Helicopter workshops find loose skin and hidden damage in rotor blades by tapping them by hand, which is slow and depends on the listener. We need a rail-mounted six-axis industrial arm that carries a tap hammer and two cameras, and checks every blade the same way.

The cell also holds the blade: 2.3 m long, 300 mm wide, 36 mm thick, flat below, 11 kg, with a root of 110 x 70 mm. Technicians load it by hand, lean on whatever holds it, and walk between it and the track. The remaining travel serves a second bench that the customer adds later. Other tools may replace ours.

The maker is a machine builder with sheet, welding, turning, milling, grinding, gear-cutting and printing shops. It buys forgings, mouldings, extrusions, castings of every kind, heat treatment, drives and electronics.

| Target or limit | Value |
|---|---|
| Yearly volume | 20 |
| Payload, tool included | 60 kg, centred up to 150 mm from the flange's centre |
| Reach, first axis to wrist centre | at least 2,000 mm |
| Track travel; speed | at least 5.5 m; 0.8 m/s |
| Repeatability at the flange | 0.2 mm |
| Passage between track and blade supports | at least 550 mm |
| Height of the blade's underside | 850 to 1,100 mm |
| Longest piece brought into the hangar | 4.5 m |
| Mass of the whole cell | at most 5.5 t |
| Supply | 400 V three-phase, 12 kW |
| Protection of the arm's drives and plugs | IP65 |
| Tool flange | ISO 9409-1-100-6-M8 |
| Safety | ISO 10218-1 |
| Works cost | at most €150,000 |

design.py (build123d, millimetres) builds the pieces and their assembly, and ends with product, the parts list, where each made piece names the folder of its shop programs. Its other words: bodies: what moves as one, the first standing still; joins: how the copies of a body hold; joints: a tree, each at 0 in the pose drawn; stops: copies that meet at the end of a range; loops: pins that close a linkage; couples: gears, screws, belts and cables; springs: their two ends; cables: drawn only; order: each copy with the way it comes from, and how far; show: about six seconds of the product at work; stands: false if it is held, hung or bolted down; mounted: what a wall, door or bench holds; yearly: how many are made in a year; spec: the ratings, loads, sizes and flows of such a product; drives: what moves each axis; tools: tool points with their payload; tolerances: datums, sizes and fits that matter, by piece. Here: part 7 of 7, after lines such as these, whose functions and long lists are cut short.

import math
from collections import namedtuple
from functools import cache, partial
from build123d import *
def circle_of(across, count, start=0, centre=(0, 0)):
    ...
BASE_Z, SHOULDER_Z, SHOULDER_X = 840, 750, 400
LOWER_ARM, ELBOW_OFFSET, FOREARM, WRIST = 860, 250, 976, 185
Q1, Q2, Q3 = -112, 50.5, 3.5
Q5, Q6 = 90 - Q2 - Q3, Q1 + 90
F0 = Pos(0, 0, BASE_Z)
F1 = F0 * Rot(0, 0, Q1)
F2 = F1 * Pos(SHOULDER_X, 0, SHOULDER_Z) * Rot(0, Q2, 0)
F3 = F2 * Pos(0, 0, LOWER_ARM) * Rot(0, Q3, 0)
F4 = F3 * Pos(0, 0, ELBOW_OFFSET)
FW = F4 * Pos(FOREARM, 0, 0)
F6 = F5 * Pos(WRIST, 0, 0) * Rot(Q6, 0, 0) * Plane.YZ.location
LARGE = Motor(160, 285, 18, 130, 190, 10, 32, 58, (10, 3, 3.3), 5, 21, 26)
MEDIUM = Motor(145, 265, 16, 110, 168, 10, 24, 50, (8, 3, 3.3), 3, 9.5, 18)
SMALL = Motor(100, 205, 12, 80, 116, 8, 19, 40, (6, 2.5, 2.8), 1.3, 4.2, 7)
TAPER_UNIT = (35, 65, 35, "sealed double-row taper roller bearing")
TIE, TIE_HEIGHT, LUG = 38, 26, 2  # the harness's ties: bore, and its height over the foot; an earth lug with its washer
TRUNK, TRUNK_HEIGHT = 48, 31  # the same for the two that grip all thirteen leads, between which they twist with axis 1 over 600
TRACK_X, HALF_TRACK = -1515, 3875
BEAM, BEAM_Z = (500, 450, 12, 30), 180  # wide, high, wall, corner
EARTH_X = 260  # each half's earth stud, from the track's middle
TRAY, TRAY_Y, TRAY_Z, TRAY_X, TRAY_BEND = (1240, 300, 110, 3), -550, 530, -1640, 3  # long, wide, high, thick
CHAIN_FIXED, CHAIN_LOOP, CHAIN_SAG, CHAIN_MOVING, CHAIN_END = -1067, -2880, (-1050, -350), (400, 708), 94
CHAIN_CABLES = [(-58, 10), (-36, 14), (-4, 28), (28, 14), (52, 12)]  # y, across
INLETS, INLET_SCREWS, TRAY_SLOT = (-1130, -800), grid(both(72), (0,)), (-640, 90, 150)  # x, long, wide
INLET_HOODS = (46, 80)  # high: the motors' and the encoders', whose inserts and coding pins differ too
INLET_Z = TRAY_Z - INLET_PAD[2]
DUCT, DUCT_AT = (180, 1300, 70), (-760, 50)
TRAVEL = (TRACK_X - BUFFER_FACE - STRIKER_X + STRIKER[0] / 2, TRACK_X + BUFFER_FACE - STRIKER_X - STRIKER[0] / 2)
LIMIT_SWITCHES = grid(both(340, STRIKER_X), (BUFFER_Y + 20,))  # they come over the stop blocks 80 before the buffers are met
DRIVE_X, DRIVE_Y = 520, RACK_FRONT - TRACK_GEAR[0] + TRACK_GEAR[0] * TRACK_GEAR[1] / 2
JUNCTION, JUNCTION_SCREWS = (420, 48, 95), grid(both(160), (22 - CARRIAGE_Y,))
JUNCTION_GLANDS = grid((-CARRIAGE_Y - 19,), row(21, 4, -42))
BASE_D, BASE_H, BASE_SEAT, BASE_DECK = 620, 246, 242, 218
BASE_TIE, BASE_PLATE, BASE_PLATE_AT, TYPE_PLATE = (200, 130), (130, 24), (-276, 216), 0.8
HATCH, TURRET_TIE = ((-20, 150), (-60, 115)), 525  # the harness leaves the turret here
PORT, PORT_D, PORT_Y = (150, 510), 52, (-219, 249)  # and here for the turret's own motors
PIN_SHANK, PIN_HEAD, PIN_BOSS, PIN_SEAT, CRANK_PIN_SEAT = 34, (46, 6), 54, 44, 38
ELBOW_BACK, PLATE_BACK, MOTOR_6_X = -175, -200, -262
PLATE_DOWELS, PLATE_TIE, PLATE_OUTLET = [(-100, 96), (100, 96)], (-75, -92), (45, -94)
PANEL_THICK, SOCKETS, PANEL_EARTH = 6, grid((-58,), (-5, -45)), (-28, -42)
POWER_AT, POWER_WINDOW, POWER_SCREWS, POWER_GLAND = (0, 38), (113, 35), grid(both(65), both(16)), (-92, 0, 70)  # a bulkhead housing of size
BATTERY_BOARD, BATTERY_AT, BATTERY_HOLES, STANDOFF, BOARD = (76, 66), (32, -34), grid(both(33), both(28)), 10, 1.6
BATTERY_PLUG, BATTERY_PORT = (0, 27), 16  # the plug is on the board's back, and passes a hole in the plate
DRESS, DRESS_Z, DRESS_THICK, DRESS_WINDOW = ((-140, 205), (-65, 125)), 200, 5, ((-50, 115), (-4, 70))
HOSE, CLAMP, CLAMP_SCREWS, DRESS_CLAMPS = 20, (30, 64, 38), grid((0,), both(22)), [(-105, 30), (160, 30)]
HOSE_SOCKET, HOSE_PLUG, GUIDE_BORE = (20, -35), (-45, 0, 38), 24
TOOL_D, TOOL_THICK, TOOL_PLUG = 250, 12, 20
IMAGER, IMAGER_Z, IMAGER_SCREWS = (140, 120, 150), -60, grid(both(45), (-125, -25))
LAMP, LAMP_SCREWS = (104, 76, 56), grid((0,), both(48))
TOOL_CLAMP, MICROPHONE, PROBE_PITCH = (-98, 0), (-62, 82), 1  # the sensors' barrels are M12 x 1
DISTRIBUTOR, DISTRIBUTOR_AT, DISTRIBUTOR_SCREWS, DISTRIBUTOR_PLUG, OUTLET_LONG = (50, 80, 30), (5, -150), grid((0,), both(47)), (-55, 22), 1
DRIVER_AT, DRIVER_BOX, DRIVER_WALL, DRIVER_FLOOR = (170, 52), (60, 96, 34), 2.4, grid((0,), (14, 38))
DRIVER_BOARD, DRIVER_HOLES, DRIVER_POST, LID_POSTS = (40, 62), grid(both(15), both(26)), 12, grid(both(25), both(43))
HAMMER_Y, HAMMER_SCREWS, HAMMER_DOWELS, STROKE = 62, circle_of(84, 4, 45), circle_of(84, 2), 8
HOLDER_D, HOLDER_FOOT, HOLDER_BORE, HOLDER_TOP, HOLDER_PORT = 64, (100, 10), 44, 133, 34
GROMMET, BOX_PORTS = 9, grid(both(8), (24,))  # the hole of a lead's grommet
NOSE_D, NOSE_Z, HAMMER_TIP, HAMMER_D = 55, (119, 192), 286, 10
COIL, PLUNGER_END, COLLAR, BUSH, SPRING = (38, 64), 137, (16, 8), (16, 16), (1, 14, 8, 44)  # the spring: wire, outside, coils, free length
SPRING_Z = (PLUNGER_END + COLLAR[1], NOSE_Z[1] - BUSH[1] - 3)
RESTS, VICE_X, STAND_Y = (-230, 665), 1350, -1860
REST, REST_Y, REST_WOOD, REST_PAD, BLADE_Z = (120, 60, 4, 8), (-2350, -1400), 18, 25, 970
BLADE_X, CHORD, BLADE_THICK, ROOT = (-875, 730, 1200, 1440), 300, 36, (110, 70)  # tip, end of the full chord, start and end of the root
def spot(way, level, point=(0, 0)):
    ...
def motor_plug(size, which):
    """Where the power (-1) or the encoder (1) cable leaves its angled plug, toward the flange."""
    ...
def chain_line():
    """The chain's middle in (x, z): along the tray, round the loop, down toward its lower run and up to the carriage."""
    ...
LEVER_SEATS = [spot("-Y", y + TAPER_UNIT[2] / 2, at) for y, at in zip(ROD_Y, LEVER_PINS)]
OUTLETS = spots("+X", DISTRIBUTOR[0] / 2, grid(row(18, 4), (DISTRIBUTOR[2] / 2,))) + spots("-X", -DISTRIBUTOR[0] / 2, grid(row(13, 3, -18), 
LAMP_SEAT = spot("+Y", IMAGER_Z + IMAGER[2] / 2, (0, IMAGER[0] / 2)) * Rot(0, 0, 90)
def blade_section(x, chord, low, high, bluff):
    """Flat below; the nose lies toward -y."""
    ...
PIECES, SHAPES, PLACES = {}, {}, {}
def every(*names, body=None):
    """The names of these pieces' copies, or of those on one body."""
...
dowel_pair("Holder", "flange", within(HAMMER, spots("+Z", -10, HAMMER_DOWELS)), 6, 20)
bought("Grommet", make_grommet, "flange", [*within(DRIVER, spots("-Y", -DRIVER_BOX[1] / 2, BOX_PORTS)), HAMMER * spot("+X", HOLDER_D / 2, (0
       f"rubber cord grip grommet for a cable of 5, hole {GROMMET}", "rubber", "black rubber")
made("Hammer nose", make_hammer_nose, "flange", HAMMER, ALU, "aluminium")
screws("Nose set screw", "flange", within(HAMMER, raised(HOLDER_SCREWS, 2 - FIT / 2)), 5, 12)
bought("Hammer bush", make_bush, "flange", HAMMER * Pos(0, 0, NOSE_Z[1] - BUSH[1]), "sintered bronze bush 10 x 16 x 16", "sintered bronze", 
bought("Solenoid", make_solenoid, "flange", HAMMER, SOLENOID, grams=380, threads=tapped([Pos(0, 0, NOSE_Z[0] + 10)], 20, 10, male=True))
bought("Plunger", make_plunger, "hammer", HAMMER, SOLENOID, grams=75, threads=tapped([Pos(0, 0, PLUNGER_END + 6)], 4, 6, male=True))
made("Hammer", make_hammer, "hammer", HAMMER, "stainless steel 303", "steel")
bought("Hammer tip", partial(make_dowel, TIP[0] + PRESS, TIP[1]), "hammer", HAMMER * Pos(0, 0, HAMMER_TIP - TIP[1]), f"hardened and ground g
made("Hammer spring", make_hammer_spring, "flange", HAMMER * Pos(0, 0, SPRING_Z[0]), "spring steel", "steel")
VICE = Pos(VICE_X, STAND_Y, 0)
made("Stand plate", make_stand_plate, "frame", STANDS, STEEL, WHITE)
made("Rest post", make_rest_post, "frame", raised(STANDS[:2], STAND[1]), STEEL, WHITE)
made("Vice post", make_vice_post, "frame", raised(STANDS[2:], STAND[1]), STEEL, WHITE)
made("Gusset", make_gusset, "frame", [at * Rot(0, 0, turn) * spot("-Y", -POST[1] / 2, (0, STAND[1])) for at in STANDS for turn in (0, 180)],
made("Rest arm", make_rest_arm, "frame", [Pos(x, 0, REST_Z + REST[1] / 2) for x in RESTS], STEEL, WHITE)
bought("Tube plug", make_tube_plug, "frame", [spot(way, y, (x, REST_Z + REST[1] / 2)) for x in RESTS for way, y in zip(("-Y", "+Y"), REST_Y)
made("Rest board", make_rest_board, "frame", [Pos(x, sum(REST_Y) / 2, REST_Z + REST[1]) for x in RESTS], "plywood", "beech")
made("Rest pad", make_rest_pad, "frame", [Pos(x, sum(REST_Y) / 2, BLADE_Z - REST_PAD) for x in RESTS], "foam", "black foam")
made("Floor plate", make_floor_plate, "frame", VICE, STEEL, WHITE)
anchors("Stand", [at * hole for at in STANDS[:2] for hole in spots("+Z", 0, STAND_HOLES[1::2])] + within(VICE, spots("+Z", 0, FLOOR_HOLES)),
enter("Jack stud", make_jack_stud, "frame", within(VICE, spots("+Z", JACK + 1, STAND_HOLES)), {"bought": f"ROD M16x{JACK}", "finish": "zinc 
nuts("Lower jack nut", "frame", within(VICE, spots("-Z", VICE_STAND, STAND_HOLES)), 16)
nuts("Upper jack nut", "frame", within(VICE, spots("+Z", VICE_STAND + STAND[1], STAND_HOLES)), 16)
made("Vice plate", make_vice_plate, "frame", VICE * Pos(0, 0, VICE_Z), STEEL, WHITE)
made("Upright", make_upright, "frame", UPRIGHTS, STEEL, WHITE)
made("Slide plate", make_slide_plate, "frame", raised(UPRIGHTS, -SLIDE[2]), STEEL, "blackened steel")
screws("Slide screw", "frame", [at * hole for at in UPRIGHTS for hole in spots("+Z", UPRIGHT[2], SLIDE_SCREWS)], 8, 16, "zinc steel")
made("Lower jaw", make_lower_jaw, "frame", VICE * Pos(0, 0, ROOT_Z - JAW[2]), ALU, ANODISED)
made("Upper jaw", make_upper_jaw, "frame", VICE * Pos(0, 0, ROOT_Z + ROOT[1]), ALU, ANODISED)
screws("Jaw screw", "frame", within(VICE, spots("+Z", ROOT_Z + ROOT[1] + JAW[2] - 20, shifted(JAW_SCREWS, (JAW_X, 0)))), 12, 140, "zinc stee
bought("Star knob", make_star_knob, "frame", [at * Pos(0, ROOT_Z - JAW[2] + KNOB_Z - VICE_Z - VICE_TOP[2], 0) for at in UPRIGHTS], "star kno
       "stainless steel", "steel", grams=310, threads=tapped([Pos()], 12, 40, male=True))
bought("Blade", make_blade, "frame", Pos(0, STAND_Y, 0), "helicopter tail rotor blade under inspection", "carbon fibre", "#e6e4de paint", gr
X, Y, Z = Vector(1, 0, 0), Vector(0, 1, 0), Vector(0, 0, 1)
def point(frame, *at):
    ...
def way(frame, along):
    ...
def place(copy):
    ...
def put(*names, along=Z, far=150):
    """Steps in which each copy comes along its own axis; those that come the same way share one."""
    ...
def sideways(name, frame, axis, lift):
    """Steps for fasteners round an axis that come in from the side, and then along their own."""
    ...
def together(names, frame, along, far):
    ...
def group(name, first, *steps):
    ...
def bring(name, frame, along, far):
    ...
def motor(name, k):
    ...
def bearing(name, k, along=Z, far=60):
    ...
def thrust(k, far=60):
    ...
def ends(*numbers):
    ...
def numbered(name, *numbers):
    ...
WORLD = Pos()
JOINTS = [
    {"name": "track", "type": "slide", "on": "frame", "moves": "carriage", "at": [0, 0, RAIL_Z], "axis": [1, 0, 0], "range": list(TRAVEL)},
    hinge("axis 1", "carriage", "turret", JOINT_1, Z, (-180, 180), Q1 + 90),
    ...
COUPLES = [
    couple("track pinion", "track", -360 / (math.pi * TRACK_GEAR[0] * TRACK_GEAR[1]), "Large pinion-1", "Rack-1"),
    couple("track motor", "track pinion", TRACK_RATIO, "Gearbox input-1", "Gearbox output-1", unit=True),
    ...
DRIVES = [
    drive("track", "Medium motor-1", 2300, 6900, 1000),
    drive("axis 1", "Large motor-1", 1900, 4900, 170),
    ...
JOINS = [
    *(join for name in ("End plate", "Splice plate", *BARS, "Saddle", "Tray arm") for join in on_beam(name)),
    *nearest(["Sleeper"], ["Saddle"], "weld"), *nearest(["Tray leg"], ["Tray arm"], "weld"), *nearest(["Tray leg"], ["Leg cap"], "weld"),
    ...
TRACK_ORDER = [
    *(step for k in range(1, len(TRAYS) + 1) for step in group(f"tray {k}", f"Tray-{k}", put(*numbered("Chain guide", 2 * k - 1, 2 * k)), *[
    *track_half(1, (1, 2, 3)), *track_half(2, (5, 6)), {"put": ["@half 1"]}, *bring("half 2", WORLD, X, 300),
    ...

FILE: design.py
ELBOW_ORDER = [
    *(step for k in (1, 2) for step in group(f"idler {k + 3}", f"Idler {k + 3}", bearing("Idler bearing", k), put(f"Idler circlip-{k}", far=30))),
    *group("motor plate", "Motor plate", bearing("Gear 5 bearing", 1), group("gear 5", "Gear 5", put("Needle bearing-1", along=-Z)), bring("gear 5", ALONG, Z, 150),
           put("Idler pin 4", "Idler pin 5"), bring("idler 4", ALONG, Z, 100), bring("idler 5", ALONG, Z, 100), put(*numbered("Pin circlip", 1, 2), far=30), put("Grease plug-4", "Harness tie-3", far=60)),
    *(step for k in (1, 2) for step in group(f"motor {k + 3}", motor("Small motor", k), put(f"Pinion {k + 3}"), put(f"Pinion set screw-{k + 1}", far=20))),
    *group("motor 6", motor("Small motor", 3), put("Coupling"), put("Coupling set screw-1")),
    *(step for k in (1, 2) for step in group(f"eccentric {k}", f"Eccentric bush-{k}", bearing("Taper bearing", 2 * k))
      + group(f"rod {k}", f"Rod-{k}", bearing("Taper bearing", 2 * k - 1, -Z), bring(f"eccentric {k}", F2, -Y, 60), put(f"Crank pin-{k}", f"Link pin-{k}"))),
    *group("elbow", "Elbow housing", put("Lever dowel", "Lever diamond pin"), put("Lever", along=-Z), put("Lever screw", far=50), together(every("Reducer 4 case", "Reducer 4 carrier", "Reducer 4 input"), ALONG, Z, 200),
           put("Reducer 4 case screw"), put("Gear 4"), put("Gear 4 screw"), put("Motor plate dowel", "Motor plate diamond pin"), bring("motor plate", ALONG, -Z, 200), put("Motor plate screw", far=50), put("Grease nipple-4"),
           *([{"put": [f"@rod {k}"], "path": [way(F3, -(PIN_SEAT + 2) * Y), way(F2, -40 * Z), way(F2, -300 * X)]}, *nut, *put(f"Link pin {k} screw", far=100)] for k, nut in ((2, put("Pin nut-1", along=-Z, far=25)), (1, [])))),
]
WRIST_ORDER = [
    *group("core", "Core shaft", put("Gear shim-2", along=-Z), put("Mitre gear-1", along=-Z), put("Mitre gear set screw-1", far=30)),
    *group("bend drive", "Bend sleeve", put("Bend shaft", far=260), put("Large wave washer", along=-Z), bearing("Bend bearing", 1, -Z, 120), put("Bend circlip", along=-Z), bearing("Bend bearing", 2),
           put("Needle bearing-2"), put("Pinion shim", along=-Z), put("Bend pinion", along=-Z), put("Bend pinion set screw", far=30),
           thrust(1), bring("core", NECK, Z, 1250), thrust(2, 1000), put("Core circlip", along=-Z, far=1000)),
    *group("cross drive", "Cross sleeve", put("Cross shaft"), bearing("Small bearing", 1, -Z), put("Small wave washer-1"), bearing("Small bearing", 2), put(*numbered("Gear shim", 3, 4), along=-Z),
           put(*numbered("Mitre gear", 2, 3), along=-Z), ends(2, 3), put(*numbered("Mitre gear set screw", 2, 3), far=30)),
    *group("lay drive", "Lay sleeve", put("Lay shaft"), bearing("Small bearing", 3, -Z), put("Small wave washer-2"), bearing("Small bearing", 4), put("Gear shim-5", along=-Z), put("Mitre gear-4", along=-Z),
           put("Transfer gear-1"), ends(4, 5), put("Mitre gear set screw-4", far=30)),
    *group("idler", "Idler", bearing("Small bearing", 5)),
    *(step for k, gears, along, end in ((1, ["Gear shim-1", "Bend wheel"], -Z, 1), (2, ["Transfer gear-2"], Z, 6))
      for step in group(f"reducer {k + 4}", [f"Wrist reducer {part}-{k}" for part in ("case", "carrier", "input")], *(put(gear, along=along) for gear in gears), ends(end))),
    *(step for k in (1, 2) for step in group(f"steady {k}", f"Steady bush-{k}", put(f"Steady bearing-{k}", along=-Z))),
    *group("drive tube", "Drive tube", bring("steady 1", ALONG, -Z, 400), bring("steady 2", ALONG, Z, 300), put("Steady screw", far=20)),
    *group("wrist", "Wrist head", put("Forearm dowel-2"), bring("bend drive", NECK, -Z, 300), put("Bend sleeve screw", far=40),
           bring("drive tube", ALONG, -Z, 1000), bearing("Yoke bearing", 1), put("Grease nipple-5", "Grease plug-5"),
           together(["Yoke-1"], FW, X, 250), bring("cross drive", ACROSS, Z, 180), put("Cross sleeve screw"), bring("lay drive", OUTWARD, Z, 150), put("Lay sleeve screw"),
           put("Idler pin"), bring("idler", OUTWARD, Z, 60), put("Pin circlip-3"),
           bring("reducer 5", FW, -Y, 150), put("Reducer 5 case screw"), put("Barrel dowel", "Barrel diamond pin"), put("Barrel", along=-Z), put("Barrel screw"), put("Barrel carrier screw"), put("Wrist lid"), put("Lid screw"), put("Grease nipple-6"),
           put("Wrist plate dowel", "Wrist plate diamond pin"), put("Wrist plate"), put("Wrist plate screw"), put("Grease plug-6"), bring("reducer 6", OUTWARD, Z, 100), put("Reducer 6 case screw"), put("Tool flange"), put("Flange screw")),
]
ARM_ORDER = [
    *group("motor 1", motor("Large motor", 1), put("Reducer 1 pinion"), put("Pinion set screw-1", far=40)),
    *group("base", "Base", put("Cable tube", far=250), put("Tube liner", far=250), put("Carrier dowel-1"), put("Trunk tie-1", "Base type plate"), put("Blanking screw", "Type plate screw")),
    *group("connectors", "Connector plate", put("Power socket", "Signal socket", "Tool socket"), put("Power socket screw"), put("Power plug"), put("Arm earth lug"), put("Arm earth stud"), put("Standoff"), put("Battery board"), put("Board screw"),
           put("Battery cover"), put("Battery cover screw")),
    *ELBOW_ORDER, *WRIST_ORDER,
    *group("lower arm", "Lower arm", bearing("Taper bearing", 5), bearing("Taper bearing", 6), put("Harness tie-1", far=250),
           [{"put": ["Harness tie-2"], "path": [way(F2, -80 * Y), way(F2, -400 * Z)]}], put("Carrier dowel-2"), put(*numbered("Stop pad", 3, 4), far=30),
           [{"put": ["@elbow"], "turn": {"at": point(F3, 0, 0, 0), "axis": way(F3, Y), "angle": -2.5},
             "path": [way(F2, -12 * X), way(F2, 220 * Z), way(F2, 8 * Y), way(F2, 530 * Z), way(F2, -400 * X)]}],
           put("Pivot shim"), put("Pivot pin"), put("Pivot screw"), *([{"put": [nut], "path": [way(place(nut), -20 * Z), way(F2, 78 * Z), way(F2, 200 * X)]}] for nut in numbered("Pin nut", 2, 3)),
           put("Pivot clamp screw"), group("crank", "Crank", bearing("Crank bearing", 1, -Z)), bring("crank", CRANK, -Z, 150),
           put("Crank pin 1 screw", "Crank pin 2 screw"), put("Side plate dowel", "Side plate diamond pin"), put("Side plate"), put("Side plate screw"), put("Arm plug", far=20)),
    *group("hub", "Forearm hub", put("Tube seal"), put("Carrier dowel-4"), put("Forearm dowel-1")),
    *group("arm", "Turret", put("Lip seal", along=-Z), together(every("Reducer 1 case", "Reducer 1 carrier", "Reducer 1 centre gear"), F1, -Z, 200), put("Reducer 1 case screw"),
           bring("base", F0, -Z, 250), put("Reducer 1 carrier screw"), bring("motor 1", F1, Z, 150), put("Motor 1 screw", far=50), put("Grease nipple-1", "Grease plug-1", far=20), put(*numbered("Stop pad", 1, 2), far=30), put("Cable bush", "Turret type plate"),
           [{"put": ["Trunk tie-2"], "path": [way(F1, 50 * X), way(F1, 200 * Z)]}],
           bring("lower arm", F2, Z, 500), put("Carrier dowel-3"),
           *(steps for n, name, at in ((2, "Large motor", MOTOR_2), (3, "Medium motor", MOTOR_3)) for steps in (
               together(every(*(f"Reducer {n} {part}" for part in ("case", "carrier", "input"))), at, -Z, 200), put(f"Reducer {n} carrier screw", far=200), put(f"Flange {n} O-ring"),
               put(f"Motor flange {n}"), put(f"Reducer {n} case screw"), put(f"Grease nipple-{n}", f"Grease plug-{n}"), together(motor(name, 2), at, -Z, 100), put(f"Motor {n} screw", far=50))),
           put("Rod clamp screw", far=70), bring("hub", ALONG, Z, 150), put("Hub screw"), put("Forearm"), sideways("Forearm screw", F4, X, 70), bring("wrist", ALONG, Z, 1100), sideways("Wrist screw", F4, X, 60),
           *(bring(f"motor {n}", ALONG, -Z, 150) for n in (4, 5, 6)), put("Wrist motor screw", far=40), put("Coupling set screw-2", far=120), put("Key hole plug"),
           put("Back cover", along=-X), put("Cover sleeve"), put("Cover screw"), bring("connectors", FACE, Z, 100), put("Connector plate screw")),
    *bring("arm", WORLD, Z, 300), *put("Base bolt", far=100),
    *group("dress plate", "Dress plate", put("Hose guide"), put("Elbow clamp screw"), put("Hose socket", "Clip screw")), *put("Dress spacer"), *bring("dress plate", F4, Z, 100), *put("Dress screw"),
]
TOOL_ORDER = [
    *group("striker", ["Solenoid", "Plunger"], put("Hammer", far=200), put("Hammer tip"), put("Hammer spring", far=200), put("Hammer nose", far=200), put("Hammer bush", far=150), put("Hammer holder", along=-Z), put("Nose set screw", "Grommet-3")),
    *group("tool", "Tool plate", put("Centring plug", along=-Z), put("Tool dowel", along=-Z), put("Scanner spacer"), put("Scanner"), put("Scanner screw"), put("Guard arm", along=-Z), put("Guard screw"),
           put("Guard sensor", "Microphone"), put("Hose clamp"), put("Flange clamp screw"), put("Distributor"), put("Distributor screw"),
           put("Holder dowel", "Holder diamond pin"), bring("striker", F6, Z, 100), put("Holder screw", far=40), put("Imager plate"), put("Imager plate screw"), put("Imager"), put("Imager screw", far=25), put("Hood"), put("Hood screw"),
           put("Lamp"), put("Lamp screw"), put("Driver box"), put(*numbered("Grommet", 1, 2), far=30), put("Driver box screw"), put("Driver board"), put("Driver board screw"), put("Driver lid"), put("Driver lid screw")),
    *bring("tool", F6, Z, 100), *put("Tool screw", far=40),
    {"put": ["Blade-1"], "path": [[0, 0, 9], [-190, 0, 0], [0, -800, 0]]}, *put("Upper jaw"), *put("Jaw screw", far=200),
]
STAND_ORDER = [
    *(step for k in (1, 2) for step in group(f"rest {k}", f"Stand plate-{k}", put(f"Rest post-{k}"), put(*numbered("Gusset", 2 * k - 1, 2 * k)), put(f"Rest arm-{k}"), put(*numbered("Tube plug", 2 * k - 1, 2 * k)),
                                             put(f"Rest board-{k}"), put(f"Rest pad-{k}"))
      + bring(f"rest {k}", WORLD, Z, 100)),
    *put("Floor plate"), *put("Stand anchor", far=60), *put("Stand anchor nut", far=60), *put("Jack stud"), *put("Lower jack nut", along=-Z),
    *group("vice", "Stand plate-3", put("Vice post"), put(*numbered("Gusset", 5, 6)), put("Vice plate"), put("Upright"), put("Slide plate", along=-Z, far=60), put("Slide screw")), *bring("vice", WORLD, Z, 100), *sideways("Upper jack nut", VICE, Z, 60),
    *put("Lower jaw", far=300), *put("Star knob"),
]


def run(body, frame, *points):
    return [(body, (frame * Pos(*at)).position) for at in points]


def cable(d, *runs, finish="black rubber"):
    """A cable through these runs' points; it leaves and arrives straight."""
    stations = [station for some in runs for station in some]
    legs = [b - a for (_, a), (_, b) in zip(stations, stations[1:])]
    ways = [along.normalized() for along in (legs[0], *(a / a.dot(a) + b / b.dot(b) for a, b in zip(legs, legs[1:])), legs[-1])]
    return {"d": d, "finish": finish, "through": [[body, [round(v, 1) for v in at], [round(v, 3) for v in along]] for (body, at), along in zip(stations, ways)]}


def moved(points, *by):
    return [tuple(Vector(*at) + Vector(*by)) for at in points]


def plugged(body, at, size, which):
    """The last stretch into a motor's power (-1) or encoder (1) plug."""
    x, y, z = motor_plug(size, which)
    return run(body, at, (x, y, z + 25), (x, y, z))


def through_chain(y):
    """From the tray's slot along the chain, whose lower run lies still, to its end on the carriage."""
    line, lane = chain_line(), Pos(0, TRAY_Y + y, 0)
    low = (line @ 0).Y
    moving = [(p.X, 0, p.Y) for p in (line @ (k / 100) for k in (31, 33, 35, 37, 39, 41, 43, 46, 51, 57, 65, 73, 81, 87, 91, 95, 98.2, 98.6, 99.8, 100))]
    return run("frame", lane, (TRAY_SLOT[0] + 22, 0, TRAY_Z - 55), (TRAY_SLOT[0] - 8, 0, low - 22), (TRAY_SLOT[0] - 90, 0, low), (CHAIN_FIXED + 60, 0, low), (CHAIN_FIXED - 60, 0, low)) \
        + run("carriage", lane, ((line @ 0.26).X, 0, low), ((line @ 0.29).X, 0, low), *moving)


def from_duct(k):
    """Out of the floor duct, in a low loop along the floor."""
    x = DUCT_AT[0] - 60 + 30 * k
    return run("frame", Pos(x, DUCT_AT[1] - DUCT[1] / 2, 0), (0, 80, 20), (0, -20, 20), (-70, -110, 22), (-170, -70, 110))


def socket_end(k, outside):
    """At the power socket (0), the signal socket (1) or the tool socket (2)."""
    if k:
        return run("carriage", FACE * Pos(*SOCKETS[k - 1], PANEL_THICK), *([(-75, 0, 118), (-14, 0, 96), (0, 0, 60)] if outside else [(0, 0, -22), (0, 0, -40)]))
    return run("carriage", POWER_SEAT, *([*moved([POWER_GLAND], -90, 0, 0), POWER_GLAND] if outside else [(0, 0, -14), (0, 0, -34)]))


def gland(k):
    y, z = JUNCTION_GLANDS[k]
    return run("carriage", TABLE, (JUNCTION[0] / 2 + 20, y, z), (JUNCTION[0] / 2 + 38, y, z))


def up_the_base(socket, lane):
    """From a socket through the base's tie, and up the cable tube to the turret's; between the two it twists with axis 1."""
    (u, v), x, z = LANES[lane], BASE_TIE[0], BASE_TIE[1] - TRUNK_HEIGHT
    return socket_end(socket, False) + run("carriage", F0, *in_lane(u, v, (x + 14, 0, z), (x - 14, 0, z), (110, 0, z), (32, 0, z + 35), (0, 0, BASE_DECK - 10), (0, 0, BASE_DECK + 10))) \
        + run("turret", F1 * Rot(0, 0, -Q1) * Pos(u, v, 0), (0, 0, TURRET_TIE - 20), (0, 0, TURRET_TIE + 8))


def through_port(side, u, v):
    return run("turret", F1 * Pos(u, 0, v), (36, side * 24, TURRET_TIE + 42), (84, side * 52, TURRET_TIE + 12), (PORT[0] - 10, side * 125, PORT[1]), *((PORT[0], PORT_Y[side > 0] + side * y, PORT[1]) for y in (-40, 10)))


def up_the_arm(lane):
    """Out of the turret's hatch and up the lower arm's duct. A bow before the first tie gives axis 2 its slack, and a wave after the second lets it reach round the lever when the elbow is folded."""
    u, v = ARM_LANES[lane]
    (x0, y0, z0), (x1, y1, z1) = moved(ARM_TIES, 0, -TIE_HEIGHT, 0)
    bow = run("turret", F1, *in_lane(u, v, (14, 12, 590), (55, 42, 660), (125, y0, 706), (200, y0, 718), (275, y0, 706)))
    wave = run("lower arm", F2, *in_lane(u, v, (x0, y0, z0 - 60), (x0, y0, z0 - 15), (x0, y0, z0 + 15), (x0 + 3, y0 + 7, z0 + 70), (x1, y1 - 8, z1 - 70), (x1, y1, z1 - 15), (x1, y1, z1 + 20), (-50, 77, 285), (-118, 74, 322),
                                         (-136, 73, 390), (-78, 76, 442), (18, 77, 466), (62, 76, 534), (12, 75, 602), (-70, 72, 642), (-135, 65, 690), (-200, 58, 765)))
    x, y, z = PLATE_BACK - TIE_HEIGHT, -PLATE_TIE[0], PLATE_TIE[1]
    return bow + wave + run("elbow", F4 * Pos(u, v, 0), (x, y - 8, z - 150), (x, y, z - 45), (x, y, z), (x, y, z + 30))


def in_lane(u, v, *points):
    """Points of a bundle that bends in (x, z), shifted by u across it and by v along y."""
    ways = [(Vector(b) - Vector(a)).normalized() for a, b in zip([points[0], *points], [*points[1:], points[-1]])]
    return [tuple(Vector(at) + Vector(u * along.Z, v, -u * along.X)) for at, along in zip(points, ways)]


def from_outlet(k, *points):
    return run("flange", TOOL_BOX * OUTLETS[k], (0, 0, OUTLET_LONG), (0, 0, OUTLET_LONG + 12)) + run("flange", F6, *points)


def into(frame, *at):
    """The last stretch into a plug that looks along the frame's z."""
    return run("flange", frame * Pos(*at), (0, 0, 22), (0, 0, 0))


def to_driver(x):
    """Through the box's wall to a plug on the board."""
    return run("flange", DRIVER, (x, -DRIVER_BOX[1] / 2 - 5, BOX_PORTS[0][1]), (x, -DRIVER_BOX[1] / 2 + 7, BOX_PORTS[0][1]), (x, -18, DRIVER_POST + BOARD + 7))


def to_earth(side, x):
    """The last stretch into the barrel of an earth stud's lug."""
    return run("frame", Pos(TRACK_X + side * EARTH_X, 0, BEAM_Z), (4 * x, -80, -14), (x / 3, -26, -5))


LANES = [*circle_of(35, 9), *circle_of(14, 4)]
ARM_LANES = [(0, 0), *circle_of(26, 6)]
HEAVY, POWER, ENCODER, LEAD, GREEN, EARTH = 12, 10, 7, 5, "#7f9a3c rubber", "green and yellow rubber"
EXIT = CHAIN_MOVING[0] + CHAIN_END / 2
HOSE_WAY = run("elbow", HOSE_SEAT, HOSE_PLUG, *moved([HOSE_PLUG], -30, 0, 0)) \
    + run("elbow", F4, (-140, -62, 242), (-255, -100, 218), (-338, -32, 192), (-272, 42, 182), *((x + s * 20, y, DRESS_Z - 20) for x, y in DRESS_CLAMPS for s in (-1, 1))) \
    + run("forearm", F4, (460, -20, 125), (640, -40, 128), (840, -60, 150), (1010, -125, 140)) + run("flange", F6, (-135, 135, -60), *((TOOL_CLAMP[0], y, -20) for y in (40, 15, -15)))
# Rails, all from the controller's cabinet, which is left out and holds their breakers. Its two-channel stop circuit takes the drives' torque off and drops the brakes.
# - 400 V three-phase, one servo drive for each motor, rated and at peak: 16 and 41 A for axes 1 and 2, on pins of 70 A; 7 and 22 A for axis 3, on pins of 40 A, and for the track; 3 and 9 A for axes 4 to 6.
#   The inlet, the chain's cable of 28 (cores of 6, 2.5 and 1 mm2, which bear 20, 12 and 7 A when all are loaded), the power socket and one lead to each motor's power plug: of 12, with 4 mm2, for axes 1 and 2,
#   and of 10 for the others. The track motor has the chain's first cable of 14.
# - 24 V 8 A for the seven brakes, one output each: a screened pair in each motor's power lead.
# - 5 V 1.5 A and a data pair for each encoder: the encoder inlet, the chain's second cable of 14, the signal socket and one lead of 7 to each encoder plug; the track's has the cable of 10.
#   The battery board keeps the arm's turn counts at 3.3 V, 0.2 mA, through its lead to the signal socket: its two cells of 3.6 V and 2.6 Ah last three years unpowered. The track's battery is in the cabinet.
# - 24 V 6 A, data and the tap signal for the tool: the chain's cable of 12, the junction box, the tool socket, the lead through the arm, the hose's socket, the hose and the distributor,
#   then one lead each to scanner (1.4 A), imager (0.6 A), lamp (0.8 A), microphone, the two guard sensors and the driver board, which switches the solenoid (1.25 A).
# - Protective earth, 16 mm2, to a stud on each half of the track, and from the power socket to a stud on the connector plate; each power lead has its own earth core.
# - 24 V 0.1 A for the two limit switches, from the junction box to inputs of the safety board.
CABLES = [
    *(cable(CHAIN_CABLES[k + 2][1], from_duct(k), run("frame", Pos(x, TRAY_Y, INLET_Z), (0, 0, -180 - INLET_HOODS[k]), (0, 0, -94 - INLET_HOODS[k]))) for k, x in enumerate((INLETS[0] + 24, INLETS[1] - 24))),
    *(cable(d, run("frame", Pos(x, TRAY_Y, INLET_Z), (0, 48, -32), (0, 70, -32), (25, 165, -55), (115, 190, -125)), run("frame", Pos(TRAY_SLOT[0], TRAY_Y + y, TRAY_Z), (5, 75, -165)), through_chain(y),
            run("carriage", Pos(0, TRAY_Y + y, 0), (EXIT + 50, 0, CHAIN_MOVING[1] + 10), (EXIT + 135, 15, 810)), run("carriage", TABLE, *over), socket_end(k, True))
      for k, x, (y, d), over in ((0, INLETS[0], CHAIN_CABLES[2], [(515, -490, 100), (412, -350, 146)]), (1, INLETS[1], CHAIN_CABLES[3], [(520, -450, 70), (436, -300, 108)]))),
    *(cable(d, from_duct(k), run("frame", Pos(0, TRAY_Y + y, 0), (-930 + y, -30, 250), (-745, 0, 305 + y / 3)), through_chain(y),
            run("carriage", Pos(0, TRAY_Y + y, 0), (EXIT + 60, 0, CHAIN_MOVING[1] + 10), (EXIT + 190, 60, 830)), run("carriage", TABLE, (700, -250 + y, 170), (850, DRIVE_Y + 18 * which, 186)),
            plugged("carriage", TRACK_MOTOR, MEDIUM, which), finish=finish)
      for k, which, finish, (y, d) in ((2, -1, GREEN, CHAIN_CABLES[1]), (3, 1, GREEN, CHAIN_CABLES[0]))),
    cable(CHAIN_CABLES[4][1], from_duct(4), run("frame", Pos(0, TRAY_Y + CHAIN_CABLES[4][0], 0), (-880, -30, 230), (-730, 0, 290)), through_chain(CHAIN_CABLES[4][0]),
          run("carriage", Pos(), (EXIT + 50, -498, 710), (EXIT + 115, -468, 735), (EXIT + 70, -425, 760), (EXIT - 120, -414, 766)), gland(0)[::-1], finish=GREEN),
    cable(12, gland(3), run("carriage", TABLE, (296, -396, 20), (325, -335, 58), (415, -230, 68)), socket_end(2, True)),

    *(cable(LEAD, gland(k + 1), run("carriage", TABLE, (284 + 7 * k, -400, -14), (296 + 7 * k, -380, 12), (304 + 7 * k, -320, 7), (340 + 7 * k, -160, 9), (350 + 7 * k, 100, 11), *detour),
            run("carriage", TABLE * Pos(*LIMIT_SWITCHES[k], 0), (0, 0, 42), (0, 0, 22)))
      for k, detour in enumerate(([(230, 290, 7), (0, 350, 12), (-160, 315, 52), (-215, 280, 66)], [(385, 205, 45), (420, 245, 66)]))),
    cable(LEAD, run("carriage", BATTERY * Pos(*BATTERY_PLUG, 0), (0, 0, STANDOFF - 7), (0, 0, -20), (-35, 0, -52)), socket_end(1, False)[::-1]),
    *(cable(d, up_the_base(which > 0, lane), through_port(side, u, v), run("turret", F1, *moved(outside, u, 0, v)), plugged("turret", at, size, which))
      for at, size, side, outside, lanes in (
          (MOTOR_1, LARGE, 1, [(95, 305, 505), (-60, 255, 480), (-175, 120, 525)], ((1, -8, -8), (0, -8, 8))),
          (MOTOR_2, LARGE, 1, [(190, 310, 515), (330, 345, 590), (400, 420, 655)], ((7, 8, -8), (8, 8, 8))),
          (MOTOR_3, MEDIUM, -1, [(190, -280, 515), (330, -315, 595), (400, -390, 662)], ((4, 8, -8), (3, -8, 8))))
      for which, d, (lane, u, v) in zip((-1, 1), (HEAVY if size is LARGE else POWER, ENCODER), lanes)),
    *(cable(d, up_the_base(which > 0, lane), up_the_arm(k), run("elbow", F4, *moved(over, -6.5 * which, -6 * which, 0)), plugged("elbow", at, SMALL, which))
      for at, over, lanes in (
          (MOTOR_4, [(-220, 84, 10), (-218, 125, 48), (-258, 156, 18)], ((2, 2), (9, 3))),
          (MOTOR_5, [(-222, 76, 34), (-222, 34, 84), (-225, -40, 82), (-240, -105, 45), (-280, -140, 5)], ((5, 1), (10, 6))),
          (MOTOR_6, [(-245, 76, 5), (-280, 62, 62), (-335, 22, 72)], ((6, 4), (11, 5))))
      for which, d, (lane, k) in zip((-1, 1), (POWER, ENCODER), lanes)),
    cable(POWER, up_the_base(2, 12), up_the_arm(0), run("elbow", F4, (-262, 78, -12), (-355, 76, -8), (-420, 74, 60), (-345, 40, 130), (-215, -8, 165), (-90, -14, 166), (-25, -26, 152)),
          run("elbow", HOSE_SEAT, (-6, 0, -40), (0, 0, -18))),
    cable(HOSE, HOSE_WAY),
    cable(POWER, HOSE_WAY[-2:], run("flange", F6, (TOOL_CLAMP[0], -120, -16)), run("flange", TOOL_BOX * Pos(*DISTRIBUTOR_PLUG, DISTRIBUTOR[2] / 2), (-22, -5, 0), (0, 0, 0))),
    cable(LEAD, from_outlet(3, (76, -200, -30), (80, -232, -34)), into(SCANNER_SEAT * Rot(180, 0, 0), 80, 0, -1)),
    cable(LEAD, from_outlet(1, (110, -110, -22), (160, -40, -24), (208, -10, -44), (212, 70, -56), (228, 122, -60), (254, 130, -60)), into(LENS * spot("+X", IMAGER[1] / 2 + 24, (IMAGER_Z, 30)), 0, 0, 0)),
    cable(LEAD, from_outlet(2, (115, -135, -15), (165, -80, -10), (205, -88, 8), (234, -98, 14)), into(LENS * LAMP_SEAT * spot("+Y", LAMP[1] / 2 + 20, (34, 30)), 0, 0, 0)),
    cable(LEAD, from_outlet(0, (90, -85, -14), (108, 0, -14), (116, 80, -22), (140, 128, -24)), to_driver(-8)),
    cable(LEAD, to_driver(8)[::-1], run("flange", F6, (160, 132, -10), (110, 110, 32)),
          run("flange", HAMMER, (52, 0, HOLDER_PORT), (36, 0, HOLDER_PORT), (20, 0, HOLDER_PORT), (0, 0, HOLDER_PORT + 8), (-6, 0, NOSE_Z[0] - COIL[1]))),
    *(cable(LEAD, from_outlet(k, (-118 - 4 * k, -50, -30), (-118 - 5 * k, 5, -30), *beyond), into(at * Rot(180, 0, 0), 0, 0, 34))
      for k, at, beyond in ((4, GAP_SENSOR, [(-98, 30, -58)]), (5, EAR, [(-100, 66, -58)]), (6, GUARD_SENSOR, [(-90, 140, -20), (-22, 240, -24), (0, 325, -64)]))),
    cable(7, run("frame", Pos(), (-688, -520, 7), (-688, -620, 7), (-710, -700, 5), (-800, -745, 5), (-1130, -700, 5), (-1250, -560, 6), (-1250, -260, 120)), to_earth(1, 2), finish=EARTH),
    cable(4, run("carriage", POWER_SEAT, (-48, -8, -14), (-48, -14, -34), (-36, -90, -34)), run("carriage", PANEL_LUG, (0, 30, 6), (0, 13, 2.4)), finish=EARTH),
    cable(7, to_earth(1, -5)[::-1], run("frame", MIDDLE, (130, -150, 110), (-130, -150, 110)), to_earth(-1, 5), finish=EARTH),
]


def plumb(track, swing, reach, high):
    """Joint values that hold the tool plumb, with the wrist's centre so far from axis 1 and so high."""
    long, bend = math.hypot(FOREARM, ELBOW_OFFSET), math.atan2(FOREARM, ELBOW_OFFSET)
    r, z = reach - SHOULDER_X, high - BASE_Z - SHOULDER_Z
    fold = math.acos((r * r + z * z - LOWER_ARM ** 2 - long ** 2) / (2 * LOWER_ARM * long))
    q2, q3 = math.degrees(math.atan2(r, z) - math.atan2(long * math.sin(fold), LOWER_ARM + long * math.cos(fold))), math.degrees(fold - bend)
    return {"track": track, "axis 1": swing, "axis 2": q2 - Q2, "axis 3": q3 - Q3, "axis 4": 0, "axis 5": 90 - q2 - q3 - Q5, "axis 6": swing}


def tap_on_crest(track, swing, seconds):
    """The tip strikes the skin with 2 of its stroke to spare."""
    reach, blow = (-STAND_Y + 0.27 * CHORD - HAMMER_Y) / math.sin(math.radians(-Q1 - swing)), STROKE - 2
    high = blade_section(0, CHORD, BLADE_Z, BLADE_Z + BLADE_THICK, 0).bounding_box().max.Z + blow + HAMMER_TIP + TOOL_THICK + WRIST
    return [{"move": plumb(track, swing, reach, high), "seconds": seconds}, {"move": {"tap": blow}, "seconds": 0.1}, {"move": {"tap": 0}, "seconds": 0.1}]


def look_down(track, roll, seconds):
    """The imager faces the blade."""
    move = plumb(track, 22, 1720, 1890)
    return [{"move": move | {"axis 4": roll, "axis 5": move["axis 5"] - 90, "axis 6": -90 - Q6}, "seconds": seconds}]


SHOW = [*tap_on_crest(0, 8, 0.7), *tap_on_crest(150, 12, 0.4), *tap_on_crest(300, 16, 0.4), *tap_on_crest(450, 20, 0.4),
        {"move": plumb(450, 22, 1780, 1870), "seconds": 0.5}, *look_down(450, 30, 1), *look_down(-450, -15, 1.2),
        {"move": plumb(-150, 8, 1780, 1870), "seconds": 0.9}, {"move": dict.fromkeys(plumb(0, 0, 1780, 1870), 0), "seconds": 0.5}]

BODIES = list(dict.fromkeys(["frame", *(body for places in PLACES.values() for body, _ in places)]))
product = {
    "name": "Rail-mounted six-axis arm for blade inspection", "yearly": 20, "pieces": PIECES,
    "bodies": {body: every(*PIECES, body=body) for body in BODIES},
    "joins": JOINS, "joints": JOINTS, "couples": COUPLES, "drives": DRIVES,
    "loops": [{"between": [f"rod {k + 1}", "elbow"], "at": point(F3 * at, 0, 0, TAPER_UNIT[2] / 2), "axis": way(F3, Y)} for k, at in enumerate(LEVER_SEATS)],
    "stops": [{"joint": "track", "at": TRAVEL[0], "between": ["Striker-1", "Buffer-2"]}, {"joint": "track", "at": TRAVEL[1], "between": ["Striker-1", "Buffer-3"]},
              {"joint": "tap", "at": 0, "between": ["Plunger-1", "Solenoid-1"]}, {"joint": "tap", "at": STROKE, "between": ["Plunger-1", "Solenoid-1"]}],
    "springs": [{"copy": "Hammer spring-1", "from": ["hammer", point(HAMMER, 0, 0, SPRING_Z[0])], "to": ["flange", point(HAMMER, 0, 0, SPRING_Z[1])]}],
    "cables": CABLES,
    "tools": [{"on": "Tool flange-1", "at": point(F6, 0, 0, 0), "payload_kg": 60}],
    "order": TRACK_ORDER + STAND_ORDER + ARM_ORDER + TOOL_ORDER,
    "show": SHOW,
    "tolerances": {"together": [["Splice plate", "Splice plate"]]},
    "stands": False, "mounted": every("Foot plate", "Track anchor", "Floor plate", "Stand anchor", "Floor duct") + numbered("Stand plate", 1, 2),
    "spec": {"grams": 4500000,
             "mates": [["Tool flange-1", "PCD 100"]], "volts": 400, "watts": 12000,
             "ip": 65},  # of the arm's motors, gear rooms and plugs; rack, pinion and rods run open inside the cell's fence, and the two boards are only covered
}
